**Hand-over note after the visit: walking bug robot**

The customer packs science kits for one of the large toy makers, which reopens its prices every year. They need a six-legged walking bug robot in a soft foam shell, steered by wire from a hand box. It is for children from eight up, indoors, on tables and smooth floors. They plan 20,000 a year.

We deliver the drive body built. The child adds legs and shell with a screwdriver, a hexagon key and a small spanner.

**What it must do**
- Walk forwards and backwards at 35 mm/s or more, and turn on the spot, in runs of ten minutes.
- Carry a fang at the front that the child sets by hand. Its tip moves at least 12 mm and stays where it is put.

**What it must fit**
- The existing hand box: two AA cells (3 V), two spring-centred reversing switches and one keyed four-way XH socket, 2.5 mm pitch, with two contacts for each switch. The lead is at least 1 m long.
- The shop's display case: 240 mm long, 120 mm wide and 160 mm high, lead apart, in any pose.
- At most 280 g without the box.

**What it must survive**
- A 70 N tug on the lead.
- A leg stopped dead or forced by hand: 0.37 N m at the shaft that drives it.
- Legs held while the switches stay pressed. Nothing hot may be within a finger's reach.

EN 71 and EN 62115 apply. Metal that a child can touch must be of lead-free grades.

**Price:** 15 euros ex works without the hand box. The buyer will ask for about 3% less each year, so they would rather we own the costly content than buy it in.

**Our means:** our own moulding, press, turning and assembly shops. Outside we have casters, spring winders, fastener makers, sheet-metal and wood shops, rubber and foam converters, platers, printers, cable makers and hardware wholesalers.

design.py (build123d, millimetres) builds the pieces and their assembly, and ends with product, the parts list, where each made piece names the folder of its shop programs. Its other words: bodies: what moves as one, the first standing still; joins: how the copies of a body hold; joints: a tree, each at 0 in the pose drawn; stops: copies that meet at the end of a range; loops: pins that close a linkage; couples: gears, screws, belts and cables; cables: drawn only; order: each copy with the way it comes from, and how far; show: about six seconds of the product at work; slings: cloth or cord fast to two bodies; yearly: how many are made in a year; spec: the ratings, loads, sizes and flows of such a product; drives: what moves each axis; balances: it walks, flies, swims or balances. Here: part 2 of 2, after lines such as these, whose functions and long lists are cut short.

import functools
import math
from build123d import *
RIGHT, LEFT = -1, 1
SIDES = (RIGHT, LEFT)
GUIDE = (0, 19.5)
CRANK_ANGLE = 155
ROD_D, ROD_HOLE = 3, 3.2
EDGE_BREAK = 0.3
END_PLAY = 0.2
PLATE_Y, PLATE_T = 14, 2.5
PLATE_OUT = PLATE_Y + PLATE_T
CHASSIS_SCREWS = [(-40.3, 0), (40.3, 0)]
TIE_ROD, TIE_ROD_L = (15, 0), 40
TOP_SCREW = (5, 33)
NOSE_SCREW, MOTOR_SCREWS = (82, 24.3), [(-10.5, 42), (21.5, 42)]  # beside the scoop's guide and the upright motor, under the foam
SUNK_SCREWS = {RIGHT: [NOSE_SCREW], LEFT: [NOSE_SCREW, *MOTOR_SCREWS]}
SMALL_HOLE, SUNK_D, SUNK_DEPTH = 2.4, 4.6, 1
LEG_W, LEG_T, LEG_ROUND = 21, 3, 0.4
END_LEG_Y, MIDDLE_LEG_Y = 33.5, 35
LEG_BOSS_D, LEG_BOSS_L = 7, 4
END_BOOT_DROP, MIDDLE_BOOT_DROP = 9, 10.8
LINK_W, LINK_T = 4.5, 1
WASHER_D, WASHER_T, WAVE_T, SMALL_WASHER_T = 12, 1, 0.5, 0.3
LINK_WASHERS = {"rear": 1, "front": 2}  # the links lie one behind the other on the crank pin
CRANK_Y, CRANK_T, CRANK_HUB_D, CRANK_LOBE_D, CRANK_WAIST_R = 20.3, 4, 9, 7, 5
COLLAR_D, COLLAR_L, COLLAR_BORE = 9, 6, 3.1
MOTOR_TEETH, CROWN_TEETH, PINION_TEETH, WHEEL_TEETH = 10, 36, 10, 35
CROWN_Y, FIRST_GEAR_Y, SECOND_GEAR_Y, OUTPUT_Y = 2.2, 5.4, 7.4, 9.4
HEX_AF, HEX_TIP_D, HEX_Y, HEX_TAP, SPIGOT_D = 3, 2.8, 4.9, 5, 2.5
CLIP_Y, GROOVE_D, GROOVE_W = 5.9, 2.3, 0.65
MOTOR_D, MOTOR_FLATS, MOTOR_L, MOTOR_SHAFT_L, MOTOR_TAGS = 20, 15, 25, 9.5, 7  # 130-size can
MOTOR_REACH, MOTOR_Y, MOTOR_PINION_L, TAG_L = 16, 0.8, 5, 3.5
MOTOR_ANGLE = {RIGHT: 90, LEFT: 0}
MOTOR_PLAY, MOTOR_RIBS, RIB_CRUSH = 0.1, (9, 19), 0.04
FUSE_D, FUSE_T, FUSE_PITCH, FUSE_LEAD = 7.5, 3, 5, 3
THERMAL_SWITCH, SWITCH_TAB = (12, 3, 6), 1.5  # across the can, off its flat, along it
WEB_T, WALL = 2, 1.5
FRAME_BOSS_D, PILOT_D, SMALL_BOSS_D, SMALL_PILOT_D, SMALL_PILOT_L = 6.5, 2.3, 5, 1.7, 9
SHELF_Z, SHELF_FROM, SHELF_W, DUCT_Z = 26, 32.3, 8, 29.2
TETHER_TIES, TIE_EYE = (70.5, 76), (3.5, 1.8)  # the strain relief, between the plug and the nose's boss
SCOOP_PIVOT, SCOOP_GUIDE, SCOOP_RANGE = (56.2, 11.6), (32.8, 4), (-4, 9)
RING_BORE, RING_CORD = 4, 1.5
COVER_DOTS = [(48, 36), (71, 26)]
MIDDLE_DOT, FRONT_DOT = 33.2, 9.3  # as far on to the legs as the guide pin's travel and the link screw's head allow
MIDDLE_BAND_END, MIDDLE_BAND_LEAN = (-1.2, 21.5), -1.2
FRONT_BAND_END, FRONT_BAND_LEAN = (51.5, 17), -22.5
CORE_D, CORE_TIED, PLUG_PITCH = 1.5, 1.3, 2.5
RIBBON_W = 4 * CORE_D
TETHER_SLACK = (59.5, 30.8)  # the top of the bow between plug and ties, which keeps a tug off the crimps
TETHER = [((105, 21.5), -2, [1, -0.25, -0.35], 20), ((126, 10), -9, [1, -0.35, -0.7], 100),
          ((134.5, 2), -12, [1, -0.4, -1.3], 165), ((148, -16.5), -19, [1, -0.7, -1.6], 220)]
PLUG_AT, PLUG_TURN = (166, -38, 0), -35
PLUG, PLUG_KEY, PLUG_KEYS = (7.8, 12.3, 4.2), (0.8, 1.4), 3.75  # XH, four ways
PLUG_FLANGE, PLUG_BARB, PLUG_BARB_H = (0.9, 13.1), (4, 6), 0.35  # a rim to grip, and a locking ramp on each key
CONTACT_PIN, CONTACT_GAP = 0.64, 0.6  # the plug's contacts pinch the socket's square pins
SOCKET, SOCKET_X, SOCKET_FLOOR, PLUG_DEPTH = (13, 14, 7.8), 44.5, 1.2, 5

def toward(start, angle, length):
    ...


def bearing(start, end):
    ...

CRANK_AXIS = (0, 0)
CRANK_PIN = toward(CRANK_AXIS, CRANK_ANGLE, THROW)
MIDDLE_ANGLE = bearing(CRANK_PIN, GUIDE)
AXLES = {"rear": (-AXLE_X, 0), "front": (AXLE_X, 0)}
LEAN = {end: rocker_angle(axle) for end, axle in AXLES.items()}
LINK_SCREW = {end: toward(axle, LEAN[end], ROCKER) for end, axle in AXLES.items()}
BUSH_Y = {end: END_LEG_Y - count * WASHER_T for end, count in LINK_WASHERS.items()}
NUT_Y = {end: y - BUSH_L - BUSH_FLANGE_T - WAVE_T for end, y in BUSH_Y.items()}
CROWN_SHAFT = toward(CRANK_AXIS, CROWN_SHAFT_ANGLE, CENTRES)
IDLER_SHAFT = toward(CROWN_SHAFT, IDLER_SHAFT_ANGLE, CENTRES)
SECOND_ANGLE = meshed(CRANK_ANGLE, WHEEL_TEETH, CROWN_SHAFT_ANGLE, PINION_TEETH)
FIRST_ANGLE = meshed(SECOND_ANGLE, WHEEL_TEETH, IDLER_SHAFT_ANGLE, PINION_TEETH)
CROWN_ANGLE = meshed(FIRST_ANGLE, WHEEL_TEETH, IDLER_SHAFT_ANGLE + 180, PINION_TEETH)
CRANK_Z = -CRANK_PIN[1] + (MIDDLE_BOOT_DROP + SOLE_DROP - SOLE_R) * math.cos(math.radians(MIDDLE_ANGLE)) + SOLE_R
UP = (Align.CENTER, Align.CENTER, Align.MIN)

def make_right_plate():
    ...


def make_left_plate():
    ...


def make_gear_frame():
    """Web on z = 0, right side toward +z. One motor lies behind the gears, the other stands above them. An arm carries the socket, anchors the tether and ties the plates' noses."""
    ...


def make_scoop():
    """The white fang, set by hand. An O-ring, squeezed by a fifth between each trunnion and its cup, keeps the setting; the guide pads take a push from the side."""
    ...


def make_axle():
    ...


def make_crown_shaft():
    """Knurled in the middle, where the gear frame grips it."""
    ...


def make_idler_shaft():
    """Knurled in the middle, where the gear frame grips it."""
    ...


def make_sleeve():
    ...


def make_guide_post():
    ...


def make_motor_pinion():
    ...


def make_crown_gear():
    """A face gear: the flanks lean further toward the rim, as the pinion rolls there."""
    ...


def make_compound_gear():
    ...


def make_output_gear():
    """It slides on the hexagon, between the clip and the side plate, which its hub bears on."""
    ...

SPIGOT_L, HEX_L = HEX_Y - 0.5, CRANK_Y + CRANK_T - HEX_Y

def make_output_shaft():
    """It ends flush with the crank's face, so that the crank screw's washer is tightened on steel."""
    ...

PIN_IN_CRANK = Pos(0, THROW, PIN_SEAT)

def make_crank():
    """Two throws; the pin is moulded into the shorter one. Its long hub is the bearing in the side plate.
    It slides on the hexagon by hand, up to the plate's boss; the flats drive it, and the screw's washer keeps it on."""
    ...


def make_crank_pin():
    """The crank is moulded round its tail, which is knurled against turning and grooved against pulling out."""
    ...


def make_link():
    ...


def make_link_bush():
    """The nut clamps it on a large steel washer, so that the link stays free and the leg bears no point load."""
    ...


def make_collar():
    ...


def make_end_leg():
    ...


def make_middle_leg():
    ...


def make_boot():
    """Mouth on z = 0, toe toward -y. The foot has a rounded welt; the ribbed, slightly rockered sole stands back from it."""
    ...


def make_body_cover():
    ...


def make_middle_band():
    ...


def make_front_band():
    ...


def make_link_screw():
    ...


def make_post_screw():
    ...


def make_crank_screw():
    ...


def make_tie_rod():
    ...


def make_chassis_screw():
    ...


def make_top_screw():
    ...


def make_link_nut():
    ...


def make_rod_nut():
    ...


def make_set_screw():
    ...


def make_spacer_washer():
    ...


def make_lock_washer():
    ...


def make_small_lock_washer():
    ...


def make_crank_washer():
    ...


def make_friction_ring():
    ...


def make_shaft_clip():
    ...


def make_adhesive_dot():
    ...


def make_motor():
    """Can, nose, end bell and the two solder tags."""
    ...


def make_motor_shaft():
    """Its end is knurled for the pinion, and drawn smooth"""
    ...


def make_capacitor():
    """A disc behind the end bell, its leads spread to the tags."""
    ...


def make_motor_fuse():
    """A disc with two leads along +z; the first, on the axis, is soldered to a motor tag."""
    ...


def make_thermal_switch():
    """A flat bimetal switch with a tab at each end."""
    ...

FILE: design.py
def cable_tie(width, height):
    """Drawn tight round the shelf, whose top is z = 0, and what lies on it."""
    with BuildPart() as tie:
        with BuildSketch(Plane.YZ):
            with Locations((0, (height - WALL) / 2)):
                RectangleRounded(width + 2, WALL + height + 2, 1.2)
                Rectangle(width, WALL + height, mode=Mode.SUBTRACT)
        extrude(amount=1.25, both=True)
        with Locations((0, width / 2 + 2.2, (height - WALL) / 2)):
            Box(4.5, 3.5, 4.5)
    return tie.part


def make_cable_tie():
    return cable_tie(RIBBON_W, CORE_TIED)


def make_socket_tie():
    return cable_tie(*SOCKET[1:])


def plug_body(play=0.0):
    """Rear face on x = 0, with two keys on top."""
    with BuildPart() as body:
        Box(PLUG[0], PLUG[1] + play, PLUG[2] + play, align=(Align.MIN, Align.CENTER, Align.MIN))
        with Locations(*[(PLUG[0] / 2, y, PLUG[2]) for y in (-PLUG_KEYS, PLUG_KEYS)]):
            Box(PLUG[0], PLUG_KEY[0] + play, PLUG_KEY[1] + play, align=UP)
    return body.part


def make_plug():
    """Keyed four-way housing at each end of the tether, cores in at -x."""
    with BuildPart() as plug:
        add(plug_body())
        chamfer(plug.faces().sort_by(Axis.X)[-1].edges(), EDGE_BREAK)
        top = PLUG[2] + PLUG_KEY[1]
        Box(*PLUG_FLANGE, top, align=(Align.MIN, Align.CENTER, Align.MIN))
        with BuildSketch(Plane.XZ.offset(PLUG_KEYS), Plane.XZ.offset(-PLUG_KEYS)):
            Polygon((PLUG_BARB[0], top), (PLUG_BARB[1], top), (PLUG_BARB[0] + PLUG_BARB_H, top + PLUG_BARB_H), align=None)
        extrude(amount=PLUG_KEY[0] / 2, both=True)
        with Locations(*[(PLUG[0], (k - 1.5) * PLUG_PITCH, PLUG[2] / 2) for k in range(4)]):
            Box(8, CONTACT_GAP, CONTACT_GAP, mode=Mode.SUBTRACT)
    return plug.part


PLUG_IN_SOCKET = Pos(SOCKET[0] / 2 - PLUG_DEPTH + PLUG[0], 0, SOCKET_FLOOR) * Rot(0, 0, 180)


def make_socket():
    """In-line housing on the motors' leads, mouth toward +x, with four square pins and windows for the plug's ramps."""
    with BuildPart() as socket:
        Box(*SOCKET, align=UP)
        add(PLUG_IN_SOCKET * plug_body(0.1), mode=Mode.SUBTRACT)
        chamfer(socket.faces().sort_by(Axis.X)[-1].inner_wires()[0].edges(), EDGE_BREAK)
        with Locations(*[PLUG_IN_SOCKET * Pos(sum(PLUG_BARB) / 2, y, PLUG[2]) for y in (-PLUG_KEYS, PLUG_KEYS)]):
            Box(PLUG_BARB[1] - PLUG_BARB[0] + 0.1, PLUG_KEY[0] + 0.1, SOCKET[2], align=UP, mode=Mode.SUBTRACT)
        with Locations(*[(SOCKET[0] / 2 - PLUG_DEPTH, (k - 1.5) * PLUG_PITCH, SOCKET_FLOOR + PLUG[2] / 2) for k in range(4)]):
            Box(7, CONTACT_PIN, CONTACT_PIN)
    return socket.part


# ---------------------------------------------------------------- assembly

def on(side, at, y, angle=0):
    """Lays a piece's z outward on that side at level y, and turns its +y to the angle."""
    return Pos(at[0], side * y, at[1] + CRANK_Z) * Rot(0, 0, 90 + 90 * side) * Rot(90, 0, 0) * Rot(0, 0, -side * angle)


def spot(at, y=0):
    return [at[0], y, at[1] + CRANK_Z]


def motor_place(side):
    way = toward((0, 0), MOTOR_ANGLE[side], -1)
    return Location(Plane(spot(toward(CROWN_SHAFT, MOTOR_ANGLE[side], MOTOR_REACH), side * MOTOR_Y), (way[1], 0, -way[0]), (way[0], 0, way[1])))


def pinion_turn(side):
    passed = (MOTOR_ANGLE[side] - CROWN_ANGLE) * CROWN_TEETH / 360
    return Rot(0, 0, -side * (passed + 0.5) % 1 * 360 / MOTOR_TEETH)


def switch_place(side, x=0):
    """On the can's outer flat, midway between the plate's ribs."""
    return motor_place(side) * Pos(x, side * (MOTOR_FLATS + THERMAL_SWITCH[1]) / 2, -sum(MOTOR_RIBS) / 2)


INWARD = Rot(0, 180, 0)
FUSE_ON_MOTOR = Pos(-MOTOR_TAGS - 0.45, 0, 2 - MOTOR_L - TAG_L)
SOCKET_PLACE = Pos(*spot((SOCKET_X, SHELF_Z)))
PLUG_PLACES = [Pos(*PLUG_AT) * Rot(0, 0, PLUG_TURN), SOCKET_PLACE * PLUG_IN_SOCKET]
END_LEGS = [(side, end) for side in SIDES for end in AXLES]
BOOT_ON_LEG = Rot(-90, 0, 0)
COLLARS = [(side, at, y + LEG_T + END_PLAY, angle) for side in SIDES
           for at, y, angle in ((AXLES["rear"], END_LEG_Y, -75), (AXLES["front"], END_LEG_Y, 30), (CRANK_PIN, MIDDLE_LEG_Y + LEG_BOSS_L, -105))]

if __name__ == "__main__":
    axle, sleeve, guide_post, collar, set_screw = make_axle(), make_sleeve(), make_guide_post(), make_collar(), make_set_screw()
    motor, motor_shaft, motor_pinion, capacitor = make_motor(), make_motor_shaft(), make_motor_pinion(), make_capacitor()
    crown_gear, compound_gear, output_gear, output_shaft = make_crown_gear(), make_compound_gear(), make_output_gear(), make_output_shaft()
    crank, crank_pin, crank_screw, link, link_bush = make_crank(), make_crank_pin(), make_crank_screw(), make_link(), make_link_bush()
    end_leg, middle_leg, boot, dot = make_end_leg(), make_middle_leg(), make_boot(), make_adhesive_dot()
    link_screw, link_nut, spacer_washer, shaft_clip = make_link_screw(), make_link_nut(), make_spacer_washer(), make_shaft_clip()
    lock_washer, small_lock_washer, friction_ring = make_lock_washer(), make_small_lock_washer(), make_friction_ring()
    chassis_screw, post_screw, rod_nut = make_chassis_screw(), make_post_screw(), make_rod_nut()
    top_screw, crank_washer, motor_fuse, plug = make_top_screw(), make_crank_washer(), make_motor_fuse(), make_plug()
    tether_tie, thermal_switch = make_cable_tie(), make_thermal_switch()
    assembly = Compound(children=[
        on(RIGHT, CRANK_AXIS, 0) * make_gear_frame(),  # Gear frame-1
        on(RIGHT, CRANK_AXIS, PLATE_Y) * make_right_plate(),  # Right plate-1
        on(LEFT, CRANK_AXIS, PLATE_Y) * make_left_plate(),  # Left plate-1
        on(RIGHT, SCOOP_PIVOT, 0) * make_scoop(),  # Scoop-1
        *[on(s, SCOOP_PIVOT, PLATE_Y - RING_CORD / 2) * friction_ring for s in SIDES],  # Friction ring
        *[on(s, at, PLATE_OUT) * chassis_screw for s in SIDES for at in CHASSIS_SCREWS],  # Chassis screw
        on(RIGHT, TOP_SCREW, PLATE_OUT) * top_screw,  # Top screw-1
        *[on(s, at, PLATE_OUT - SUNK_DEPTH) * top_screw for s in SIDES for at in SUNK_SCREWS[s]],  # Top screw
        on(LEFT, TIE_ROD, TIE_ROD_L / 2) * make_tie_rod(),  # Tie rod-1
        *[on(s, TIE_ROD, PLATE_OUT + WAVE_T * (s == LEFT)) * rod_nut for s in SIDES],  # Rod nut
        *[on(s, GUIDE, PLATE_OUT) * guide_post for s in SIDES],  # Guide post
        *[on(s, GUIDE, PLATE_Y - WAVE_T) * INWARD * post_screw for s in SIDES],  # Post screw
        *[on(RIGHT, at, 0) * axle for at in AXLES.values()],  # Axle
        *[on(s, AXLES[e], PLATE_OUT + END_PLAY / 2) * sleeve for s, e in END_LEGS],  # Sleeve
        on(RIGHT, CROWN_SHAFT, 0) * make_crown_shaft(),  # Crown shaft-1
        on(RIGHT, IDLER_SHAFT, 0) * make_idler_shaft(),  # Idler shaft-1
        *[motor_place(s) * motor for s in SIDES],  # Motor
        *[motor_place(s) * motor_shaft for s in SIDES],  # Motor shaft
        *[motor_place(s) * Pos(0, 0, MOTOR_SHAFT_L - MOTOR_PINION_L) * pinion_turn(s) * motor_pinion for s in SIDES],  # Motor pinion
        *[motor_place(s) * Pos(0, 0, -MOTOR_L - 2.3) * capacitor for s in SIDES],  # Capacitor
        *[motor_place(s) * FUSE_ON_MOTOR * motor_fuse for s in SIDES],  # Motor fuse
        *[switch_place(s) * thermal_switch for s in SIDES],  # Thermal switch
        *[on(s, CROWN_SHAFT, CROWN_Y, CROWN_ANGLE) * crown_gear for s in SIDES],  # Crown gear
        *[on(s, at, y, a) * compound_gear for s in SIDES for at, y, a in ((IDLER_SHAFT, FIRST_GEAR_Y, FIRST_ANGLE), (CROWN_SHAFT, SECOND_GEAR_Y, SECOND_ANGLE))],  # Compound gear
        *[on(s, CRANK_AXIS, OUTPUT_Y, CRANK_ANGLE) * output_gear for s in SIDES],  # Output gear
        *[on(s, CRANK_AXIS, HEX_Y, CRANK_ANGLE) * output_shaft for s in SIDES],  # Output shaft
        *[on(s, CRANK_AXIS, CLIP_Y + 0.025) * shaft_clip for s in SIDES],  # Shaft clip
        *[on(s, CRANK_AXIS, CRANK_Y, CRANK_ANGLE) * crank for s in SIDES],  # Crank
        *[on(s, CRANK_AXIS, CRANK_Y + CRANK_T) * crank_washer for s in SIDES],  # Crank washer
        *[on(s, CRANK_AXIS, CRANK_Y + CRANK_T + SMALL_WASHER_T) * small_lock_washer for s in SIDES],  # Small lock washer
        on(LEFT, TIE_ROD, PLATE_OUT) * small_lock_washer,  # Small lock washer-3
        *[on(s, CRANK_AXIS, CRANK_Y + CRANK_T + SMALL_WASHER_T + WAVE_T) * crank_screw for s in SIDES],  # Crank screw
        *[on(s, CRANK_AXIS, CRANK_Y, CRANK_ANGLE) * PIN_IN_CRANK * crank_pin for s in SIDES],  # Crank pin
        *[on(s, CRANK_PIN, BUSH_Y[e] - LINK_T - (0.05 if e == "rear" else 0.15), bearing(CRANK_PIN, LINK_SCREW[e])) * link for s, e in END_LEGS],  # Link
        *[on(s, AXLES[e], END_LEG_Y, LEAN[e]) * end_leg for s, e in END_LEGS],  # End leg
        *[on(s, CRANK_PIN, MIDDLE_LEG_Y, MIDDLE_ANGLE) * middle_leg for s in SIDES],  # Middle leg
        *[on(s, AXLES[e], END_LEG_Y, LEAN[e]) * Pos(0, -END_BOOT_DROP, LEG_T / 2) * BOOT_ON_LEG * boot for s, e in END_LEGS],  # Boot
        *[on(s, CRANK_PIN, MIDDLE_LEG_Y, MIDDLE_ANGLE) * Pos(0, -MIDDLE_BOOT_DROP, LEG_T / 2) * BOOT_ON_LEG * boot for s in SIDES],  # Boot
        *[on(s, LINK_SCREW[e], END_LEG_Y + LEG_T, 25) * link_screw for s, e in END_LEGS],  # Link screw
        *[on(s, LINK_SCREW[e], END_LEG_Y - (k + 1) * WASHER_T) * spacer_washer for s, e in END_LEGS for k in range(LINK_WASHERS[e])],  # Spacer washer
        *[on(s, LINK_SCREW[e], BUSH_Y[e]) * link_bush for s, e in END_LEGS],  # Link bush
        *[on(s, LINK_SCREW[e], NUT_Y[e]) * lock_washer for s, e in END_LEGS],  # Lock washer
        *[on(s, GUIDE, PLATE_Y - WAVE_T) * lock_washer for s in SIDES],  # Lock washer
        *[on(s, LINK_SCREW[e], NUT_Y[e]) * INWARD * link_nut for s, e in END_LEGS],  # Link nut
        *[on(*place) * collar for place in COLLARS],  # Collar
        *[on(*place) * Pos(0, ROD_D / 2 + 3, COLLAR_L / 2) * Rot(-90, 0, 0) * set_screw for place in COLLARS],  # Set screw
        *[Pos(*spot((x, SHELF_Z))) * tether_tie for x in TETHER_TIES],  # Cable tie
        SOCKET_PLACE * make_socket(),  # Socket-1
        SOCKET_PLACE * make_socket_tie(),  # Socket tie-1
        *[place * plug for place in PLUG_PLACES],  # Plug
        *[on(s, at, PLATE_OUT) * dot for s in SIDES for at in COVER_DOTS],  # Adhesive dot
        *[on(s, toward(CRANK_PIN, MIDDLE_ANGLE, MIDDLE_DOT), MIDDLE_LEG_Y + LEG_T) * dot for s in SIDES],  # Adhesive dot
        *[on(s, toward(LINK_SCREW["front"], FRONT_BAND_LEAN, FRONT_DOT), END_LEG_Y + LEG_T) * dot for s in SIDES],  # Adhesive dot
        Pos(*spot(CRANK_AXIS)) * make_body_cover(),  # Body cover-1
        Pos(*spot(MIDDLE_BAND_END)) * Rot(0, -MIDDLE_BAND_LEAN, 0) * make_middle_band(),  # Middle band-1
        Pos(*spot(FRONT_BAND_END)) * Rot(0, -FRONT_BAND_LEAN, 0) * make_front_band(),  # Front band-1
    ])


# ---------------------------------------------------------------- product

def copies(piece, *numbers):
    return [f"{piece}-{n}" for n in numbers]


def link_washers(leg):
    counts = [LINK_WASHERS[end] for _, end in END_LEGS]
    return copies("Spacer washer", *range(sum(counts[:leg - 1]) + 1, sum(counts[:leg]) + 1))


def made(folder, material, finish):
    return {"folder": folder, "material": material, "finish": finish}


def core(way):
    return {"d": CORE_D, "finish": "#f2dcd8 plastic", "through": [["chassis", point, heading] for point, heading in way]}


def motor_lead(k):
    """Leads 0 and 1 feed the right motor, 2 and 3 the left; the odd ones end on the fuses, the even ones on the thermal switches. The right pair is shut in between the gear case and the top screw's boss."""
    side, lane, fused = SIDES[k // 2], (k - 1.5) * PLUG_PITCH, k % 2
    start = (motor_place(side) * FUSE_ON_MOTOR * Pos(-FUSE_PITCH, 0, 0) if fused else switch_place(side, -THERMAL_SWITCH[0] / 2 - SWITCH_TAB)).position
    if side == RIGHT:
        duct = RIGHT * (PLATE_Y - 2 - 2 * k)
        way = [(list(start), [1, 0, 0.4] if fused else [0, 0, 1])]
        way += [(spot((along, DUCT_Z), duct), [1, 0, 0]) for along in (-14, 19)]
    else:
        way = [(list(start), [1, 0, -0.3])] if fused else [(list(start), [1, 0, 1]), (spot((21.5, 48), 9), [1, -0.4, -0.3])]  # over the screw's boss
        way += [(spot((27.5 + 1.5 * (k - 2), 40), lane), [0, 0, -1])]
    return core([*way, (list((SOCKET_PLACE * Pos(-SOCKET[0] / 2, lane, SOCKET_FLOOR + PLUG[2] / 2)).position), [1, 0, 0])])


def switch_lead(side):
    """From the thermal switch, over the end of the can, to the motor's tag."""
    back = -Plane(motor_place(side)).z_dir
    tab = switch_place(side, THERMAL_SWITCH[0] / 2 + SWITCH_TAB).position
    tag = (motor_place(side) * Pos(MOTOR_TAGS, 0, -MOTOR_L - TAG_L)).position
    return core([(list(tab), list(back)), (list(tab + back * 12), list(back)), (list(tag), list(Vector(0, -side, 0) - back * 0.5))])


def tether_core(k):
    """From the plug in the socket, in a slack bow to the two ties, over the nose's boss and the scoop, through a twist, to the hand box's plug."""
    far, near = [list((place * Pos(0, (1.5 - k) * PLUG_PITCH, PLUG[2] / 2)).position) for place in PLUG_PLACES]
    lane, tied = (k - 1.5) * CORE_D, SHELF_Z + CORE_TIED / 2
    held = [(TETHER_TIES[0] - TIE_EYE[0] / 2, tied), (TETHER_TIES[1] + TIE_EYE[0] / 2, tied), (NOSE_SCREW[0], NOSE_SCREW[1] + (SMALL_BOSS_D + CORE_D) / 2)]
    way = [(point, [1, 0, 0]) for point in (near, spot(TETHER_SLACK, (2 * near[1] + lane) / 3), *(spot(at, lane) for at in held))]
    for at, y, heading, twist in TETHER:
        across = Vector(*heading).cross(Vector(0, 0, -1)).normalized().rotate(Axis((0, 0, 0), heading), twist)
        way.append((list(Vector(*spot(at, y)) + across * lane), heading))
    return core([*way, (far, [*toward((0, 0), PLUG_TURN - 90, 1), 0])])


MOTOR = "DC motor, 130 size, knurled shaft, 3 V, 0.15 A free, 2.1 A stalled, 12300 rpm"
BLUE, WHITE, GREEN, NICKEL = "#1c8fd8 plastic", "white plastic", "#35d36c foam", "nickel"
ALONG_Y = [0, 1, 0]
RATIO = WHEEL_TEETH / PINION_TEETH
# At the crank, through 154 to 1 at 55%. Motor 1.43, tether 0.32, cells 0.3 and fuse 0.5 ohm draw 1.2 A from 3 V at stall; the fuse holds 0.5 A for good.
RATED_TORQUE, STALL_TORQUE, FREE_SPEED = 0.05, 0.15, 445  # N m, N m, degrees a second
PROOF_TORQUE = 0.37  # N m: what the train must bear when a leg is stopped dead or forced
TETHER_TUG = 70  # N: a child's pull on the tether, shared by its two ties
bodies, joints, loops, couples, drives, joins = {"chassis": ["Gear frame-1"], "scoop": ["Scoop-1"]}, [], [], [], [], []
for n, side in enumerate(SIDES, 1):
    name = "right" if side == RIGHT else "left"
    bodies |= {
        f"{name} crank": [f"{piece}-{n}" for piece in ("Output gear", "Output shaft", "Shaft clip", "Crank", "Crank washer", "Small lock washer", "Crank screw", "Crank pin")] + [f"Collar-{3 * n}", f"Set screw-{3 * n}"],
        f"{name} second gear": [f"Compound gear-{2 * n}"],
        f"{name} first gear": [f"Compound gear-{2 * n - 1}"],
        f"{name} crown": [f"Crown gear-{n}"],
        f"{name} rotor": [f"Motor shaft-{n}", f"Motor pinion-{n}"],
        f"{name} middle leg": [f"Middle leg-{n}", f"Boot-{4 + n}", f"Adhesive dot-{4 + n}"]}
    hinges = [("crank", "chassis", CRANK_AXIS, PLATE_Y), ("second gear", "chassis", CROWN_SHAFT, SECOND_GEAR_Y + 2), ("first gear", "chassis", IDLER_SHAFT, FIRST_GEAR_Y + 2),
              ("crown", "chassis", CROWN_SHAFT, CROWN_Y + 2), ("middle leg", f"{name} crank", CRANK_PIN, MIDDLE_LEG_Y + LEG_T / 2)]
    loops.append({"type": "slot", "between": [f"{name} middle leg", "chassis"], "at": spot(GUIDE, side * (MIDDLE_LEG_Y + LEG_T / 2)), "axis": ALONG_Y,
                  "along": [GUIDE[0] - CRANK_PIN[0], 0, GUIDE[1] - CRANK_PIN[1]]})
    for k, end in enumerate(AXLES, 2 * n - 1):
        bodies[f"{name} {end} link"] = [f"Link-{k}"]
        bodies[f"{name} {end} leg"] = [f"{piece}-{k}" for piece in ("End leg", "Boot", "Link screw", "Link bush", "Lock washer", "Link nut")] + link_washers(k)
        hinges += [(f"{end} link", f"{name} crank", CRANK_PIN, BUSH_Y[end] - LINK_T / 2), (f"{end} leg", "chassis", AXLES[end], END_LEG_Y + LEG_T / 2)]
        loops.append({"between": [f"{name} {end} link", f"{name} {end} leg"], "at": spot(LINK_SCREW[end], side * (BUSH_Y[end] - LINK_T / 2)), "axis": ALONG_Y})
        joins.append([f"Boot-{k}", f"End leg-{k}", "press"])
    bodies[f"{name} front leg"] += [f"Adhesive dot-{6 + n}"]
    joints += [{"name": f"{name} {part}", "type": "hinge", "on": base, "moves": f"{name} {part}", "at": spot(at, side * y), "axis": ALONG_Y} for part, base, at, y in hinges]
    joints.append({"name": f"{name} rotor", "type": "hinge", "on": "chassis", "moves": f"{name} rotor", "at": list(motor_place(side).position), "axis": list(Plane(motor_place(side)).z_dir)})
    couples += [
        {"follows": f"{name} second gear", "drive": f"{name} crank", "ratio": -RATIO, "between": [f"Compound gear-{2 * n}", f"Output gear-{n}"]},
        {"follows": f"{name} first gear", "drive": f"{name} second gear", "ratio": -RATIO, "between": [f"Compound gear-{2 * n - 1}", f"Compound gear-{2 * n}"]},
        {"follows": f"{name} crown", "drive": f"{name} first gear", "ratio": -RATIO, "between": [f"Crown gear-{n}", f"Compound gear-{2 * n - 1}"]},
        {"follows": f"{name} rotor", "drive": f"{name} crown", "ratio": side * CROWN_TEETH / MOTOR_TEETH, "between": [f"Motor pinion-{n}", f"Crown gear-{n}"]}]
    drives.append({"joint": f"{name} crank", "by": [f"Motor-{n}", f"Motor shaft-{n}"], "rated": RATED_TORQUE, "peak": STALL_TORQUE, "speed": FREE_SPEED, "brake": False})
    joins += [[f"Motor pinion-{n}", f"Motor shaft-{n}", "press"], [f"Capacitor-{n}", f"Motor-{n}", "solder"], [f"Shaft clip-{n}", f"Output shaft-{n}", "snap"],
              [f"Motor fuse-{n}", f"Motor-{n}", "solder"], [f"Thermal switch-{n}", f"Motor-{n}", "glue"], [f"Crank-{n}", f"Crank pin-{n}", "overmould"], [f"Boot-{4 + n}", f"Middle leg-{n}", "press"],
              [f"Adhesive dot-{4 + n}", f"Middle leg-{n}", "glue"], [f"Adhesive dot-{6 + n}", f"End leg-{2 * n}", "glue"],
              [f"Adhesive dot-{4 + n}", "Middle band-1", "glue"], [f"Adhesive dot-{6 + n}", "Front band-1", "glue"]]
    joins += [[dot_copy, other, "glue"] for dot_copy in copies("Adhesive dot", 2 * n - 1, 2 * n) for other in (f"{name.title()} plate-1", "Body cover-1")]
joins += [["Idler shaft-1", "Gear frame-1", "press"], ["Crown shaft-1", "Gear frame-1", "press"], ["Cable tie-1", "Gear frame-1", "tie"], ["Cable tie-2", "Gear frame-1", "tie"],
          ["Socket tie-1", "Gear frame-1", "tie"], ["Socket tie-1", "Socket-1", "tie"], ["Plug-2", "Socket-1", "snap"]]
joints.append({"name": "scoop", "type": "hinge", "on": "chassis", "moves": "scoop", "at": spot(SCOOP_PIVOT), "axis": [0, -1, 0], "range": list(SCOOP_RANGE),
               "holds_by": ["Friction ring-1", "Scoop-1"]})


def put(names, way, travel):
    return {"put": names, "from": way, "travel": travel}


def group(name, steps, way, travel):
    return [{"group": name, "steps": steps}, put([f"@{name}"], way, travel)]


# Both shafts are pressed in first. The tether is plugged in and tied down on the bare frame, where fingers reach the plug from both sides.
# Then a motor's leads are soldered on beside the frame, its side of the case is loaded, and that side is screwed shut before the frame is turned over.
order = [{"put": ["Gear frame-1"]}, put(["Idler shaft-1", "Crown shaft-1"], [0, -1, 0], 40), put(["Socket-1"], [0, 0, 1], 10), {"put": ["Socket tie-1"], "in_place": "tied"},
         put(copies("Plug", 1, 2), [1, 0, 0], 10), {"put": copies("Cable tie", 1, 2), "in_place": "tied"}]
for n, side in enumerate(SIDES, 1):
    out, inward, shaft_way = [0, side, 0], [0, -side, 0], Plane(motor_place(side)).z_dir
    order += group(f"motor {n}", [{"put": [f"Motor-{n}", f"Motor shaft-{n}"]}, put([f"Motor pinion-{n}"], list(shaft_way), 10),
                                  put([f"Capacitor-{n}", f"Motor fuse-{n}"], list(-shaft_way), 10), put([f"Thermal switch-{n}"], out, 10)], out, 35)
    order += group(f"output {n}", [{"put": [f"Output shaft-{n}"]}, put([f"Shaft clip-{n}"], [side, 0, 0], 8)], out, 25)
    order += [put([gear], out, 25) for gear in (f"Crown gear-{n}", *copies("Compound gear", 2 * n - 1, 2 * n), f"Output gear-{n}")]
    if side == LEFT:
        order.append(put(["Scoop-1"], out, 35))
    order += group(f"side {n}", [{"put": ["Right plate-1" if side == RIGHT else "Left plate-1"]}, *(put([c], inward, 15) for c in (f"Friction ring-{n}", f"Lock washer-{4 + n}", f"Post screw-{n}")),
                                 put([f"Guide post-{n}"], out, 12)], out, 20)
    order.append(put(copies("Chassis screw", 2 * n - 1, 2 * n) + copies("Top screw", *((1, 2) if side == RIGHT else (3, 4, 5))), out, 20))
order.append(put(["Tie rod-1", *copies("Axle", 1, 2)], [0, -1, 0], 70))
order.append(put(["Small lock washer-3"], [0, 1, 0], 8))
for n, side in enumerate(SIDES, 1):
    out, inward = [0, side, 0], [0, -side, 0]
    order += group(f"crank {n}", [{"put": [f"Crank pin-{n}"]}, put([f"Crank-{n}"], inward, 8)], out, 14)
    order += [put([f"Crank washer-{n}"], out, 10), put([f"Small lock washer-{n}"], out, 10), put([f"Crank screw-{n}", f"Rod nut-{n}"], out, 10), put(copies("Sleeve", 2 * n - 1, 2 * n), out, 30)]
    for k, end in ((2 * n, "front"), (2 * n - 1, "rear")):
        down = toward((0, 0), LEAN[end], -1)
        stack = [*link_washers(k), f"Link-{k}", f"Link bush-{k}", f"Lock washer-{k}", f"Link nut-{k}"]
        order += group(f"leg {k}", [{"put": [f"End leg-{k}"]}, put([f"Boot-{k}"], [down[0], 0, down[1]], 15), put([f"Link screw-{k}"], out, 14), *(put([c], inward, 12) for c in stack)], out, 30)
    down = toward((0, 0), MIDDLE_ANGLE, -1)
    order += group(f"middle leg {n}", [{"put": [f"Middle leg-{n}"]}, put([f"Boot-{4 + n}"], [down[0], 0, down[1]], 15)], out, 25)
    for k in range(3 * n - 2, 3 * n + 1):
        radial = toward((0, 0), COLLARS[k - 1][3], 1)
        order += [put([f"Collar-{k}"], out, 15), put([f"Set screw-{k}"], [radial[0], 0, radial[1]], 6)]
    order.append(put(copies("Adhesive dot", 2 * n - 1, 2 * n, 4 + n, 6 + n), out, 5))
order += [put(["Body cover-1"], [0, 0, 1], 60), put(["Middle band-1"], [0, 0, 1], 80), put(["Front band-1"], [0, 0, 1], 80)]

product = {
    "name": "Six-legged walker",
    "yearly": 20000,
    "pieces": {
        "Gear frame": made("gear_frame", "ABS", "dark grey plastic"),
        "Right plate": made("right_plate", "ABS", BLUE),
        "Left plate": made("left_plate", "ABS", BLUE),
        "Scoop": made("scoop", "ABS", WHITE),
        "End leg": made("end_leg", "ABS", WHITE),
        "Middle leg": made("middle_leg", "ABS", WHITE),
        "Boot": made("boot", "TPE", "black rubber"),
        "Motor pinion": made("motor_pinion", "PA6", WHITE),
        "Crown gear": made("crown_gear", "acetal (POM)", WHITE),
        "Compound gear": made("compound_gear", "acetal (POM)", WHITE),
        "Output gear": made("output_gear", "acetal (POM)", WHITE),
        "Crank": made("crank", "acetal (POM)", "#e4e8ec plastic"),
        "Output shaft": made("output_shaft", "free-cutting steel 11SMnPb30", NICKEL) | {"threads": [{"male": False, "d": 2, "pitch": 0.4, "from": [0, 0, HEX_L], "to": [0, 0, HEX_L - HEX_TAP]}]},
        "Crank pin": made("crank_pin", "cold-heading steel C10C", NICKEL),
        # All metal that a child can touch is of a lead-free grade; the brass-coloured link nuts are plated steel
        "Guide post": made("guide_post", "mild steel S235", NICKEL),
        "Collar": made("collar", "mild steel S235", NICKEL),
        "Link bush": made("link_bush", "brass C260", "brass"),
        "Sleeve": made("sleeve", "brass C260", NICKEL),
        "Axle": made("axle", "stainless spring steel 301", "stainless steel"),
        "Crown shaft": made("crown_shaft", "stainless steel 304", "stainless steel"),
        "Idler shaft": made("idler_shaft", "stainless steel 304", "stainless steel"),
        "Link": made("link", "steel DC01", NICKEL),
        "Body cover": made("body_cover", "foam", GREEN),
        "Middle band": made("middle_band", "foam", GREEN),
        "Front band": made("front_band", "foam", GREEN),
        "Motor": {"bought": MOTOR, "finish": "zinc steel", "material": "steel", "grams": 17},
        "Motor shaft": {"bought": MOTOR, "finish": "steel", "material": "steel", "grams": 0.9},
        "Capacitor": {"bought": "ceramic capacitor 100 nF 50 V", "finish": "#c8803c plastic", "material": "ceramic", "grams": 0.2},
        "Motor fuse": {"bought": "PTC resettable fuse, radial, holds 0.5 A, trips at 1 A, 0.5 ohm", "finish": "#d8b030 plastic", "material": "epoxy", "grams": 0.3},
        "Thermal switch": {"bought": "bimetal thermal switch 12 x 6 x 3, opens at 70 C, 3 A, 0.02 ohm", "finish": "dark grey plastic", "material": "PA6", "grams": 0.5},
        "Socket": {"bought": "XH in-line socket, 4-way, 2.5 mm pitch, 3 A", "finish": WHITE, "material": "PA6", "grams": 1.1},
        "Socket tie": {"bought": "cable tie 2.5 x 100", "finish": WHITE, "material": "PA6", "grams": 0.25},
        "Cable tie": {"bought": "cable tie 2.5 x 80", "finish": WHITE, "material": "PA6", "grams": 0.2},
        "Plug": {"bought": "XH plug, 4-way, 2.5 mm pitch, 3 A", "finish": WHITE, "material": "PA6", "grams": 0.6},
        "Adhesive dot": {"bought": "adhesive dot 12.7 x 1", "finish": "clear", "material": "acrylic", "grams": 0.13},
        "Spacer washer": {"bought": "large washer 3.2 x 12 x 1", "finish": NICKEL, "material": "steel", "grams": 0.8},
        "Lock washer": {"bought": "DIN137 M3", "finish": NICKEL},
        "Crank washer": {"bought": "ISO7089 M2", "finish": NICKEL},
        "Small lock washer": {"bought": "DIN137 M2", "finish": NICKEL},
        "Friction ring": {"bought": "ORING 4x1.5", "finish": "black rubber"},
        "Shaft clip": {"bought": "DIN6799 2.3", "finish": "blackened steel"},
        "Chassis screw": {"bought": "TAPPING 2.9x13", "finish": NICKEL},
        "Top screw": {"bought": "TAPPING 2.2x8", "finish": NICKEL},

        "Tie rod": {"bought": "ROD M2x40", "finish": NICKEL},
        "Rod nut": {"bought": "ISO4032 M2", "finish": NICKEL},
        "Post screw": {"bought": "ISO7045 M3x8", "finish": NICKEL},
        "Crank screw": {"bought": "ISO7045 M2x5", "finish": NICKEL},
        "Link screw": {"bought": "ISO7045 M3x12", "finish": NICKEL},
        "Link nut": {"bought": "ISO4032 M3", "finish": "brass", "material": "steel"},
        "Set screw": {"bought": "ISO4026 M3x3", "finish": "blackened steel"},
    },
    "bodies": bodies,
    "joins": joins,
    "joints": joints,
    "stops": [{"joint": "scoop", "at": at, "between": ["Scoop-1", "Right plate-1"]} for at in SCOOP_RANGE],
    "loops": loops,
    "couples": couples,
    "drives": drives,
    # The bands are soft foam, not cloth: they twist between the two sides' legs and never pull taut
    "slings": [["Middle band-1", "right middle leg", "left middle leg"], ["Front band-1", "right front leg", "left front leg"]],
    # One rail: 3 V, 2.1 A at most with both motors stalled, from two AA cells in the hand box, a controller in a case of its own that is left out
    # Right motor: its centre-off reversing switch, tether cores 0 and 1, socket pins 1 and 2, leads 0 and 1, Motor fuse-1, Thermal switch-1. Left motor: the other switch, cores 2 and 3, pins 3 and 4, leads 2 and 3, Motor fuse-2, Thermal switch-2.
    # Each 26 AWG core and 3 A pin bears a motor's 1.2 A stall, which trips that motor's fuse; where the fuse holds, the thermal switch opens at 70 C. Letting go of both switches cuts both drives. There is no brake, encoder or sensor.
    # The tether is one ribbon, 1.2 m long, drawn as four short cores
    "cables": [cable(k) for cable in (motor_lead, tether_core) for k in range(4)] + [switch_lead(side) for side in SIDES],
    "order": order,
    "balances": True,  # it walks, and rocks from its middle feet onto its end feet; it also stands without power
    "show": [{"move": {"left crank": 180}, "seconds": 0.7},
             {"move": {"right crank": 1080, "left crank": 1260}, "seconds": 3.4, "steady": True},
             {"move": {"right crank": 1440, "left crank": 900}, "seconds": 1.3, "steady": True},
             {"move": {"left crank": 720}, "seconds": 0.7}],
    "spec": {"grams": 232,
             "volts": 3,
             "loads": [*({"joint": drive["joint"], "newton_metres": PROOF_TORQUE} for drive in drives),
                       {"on": "Gear frame-1", "newtons": TETHER_TUG, "way": [1, 0, 0], "at": spot((sum(TETHER_TIES) / 2, SHELF_Z))}]},
}
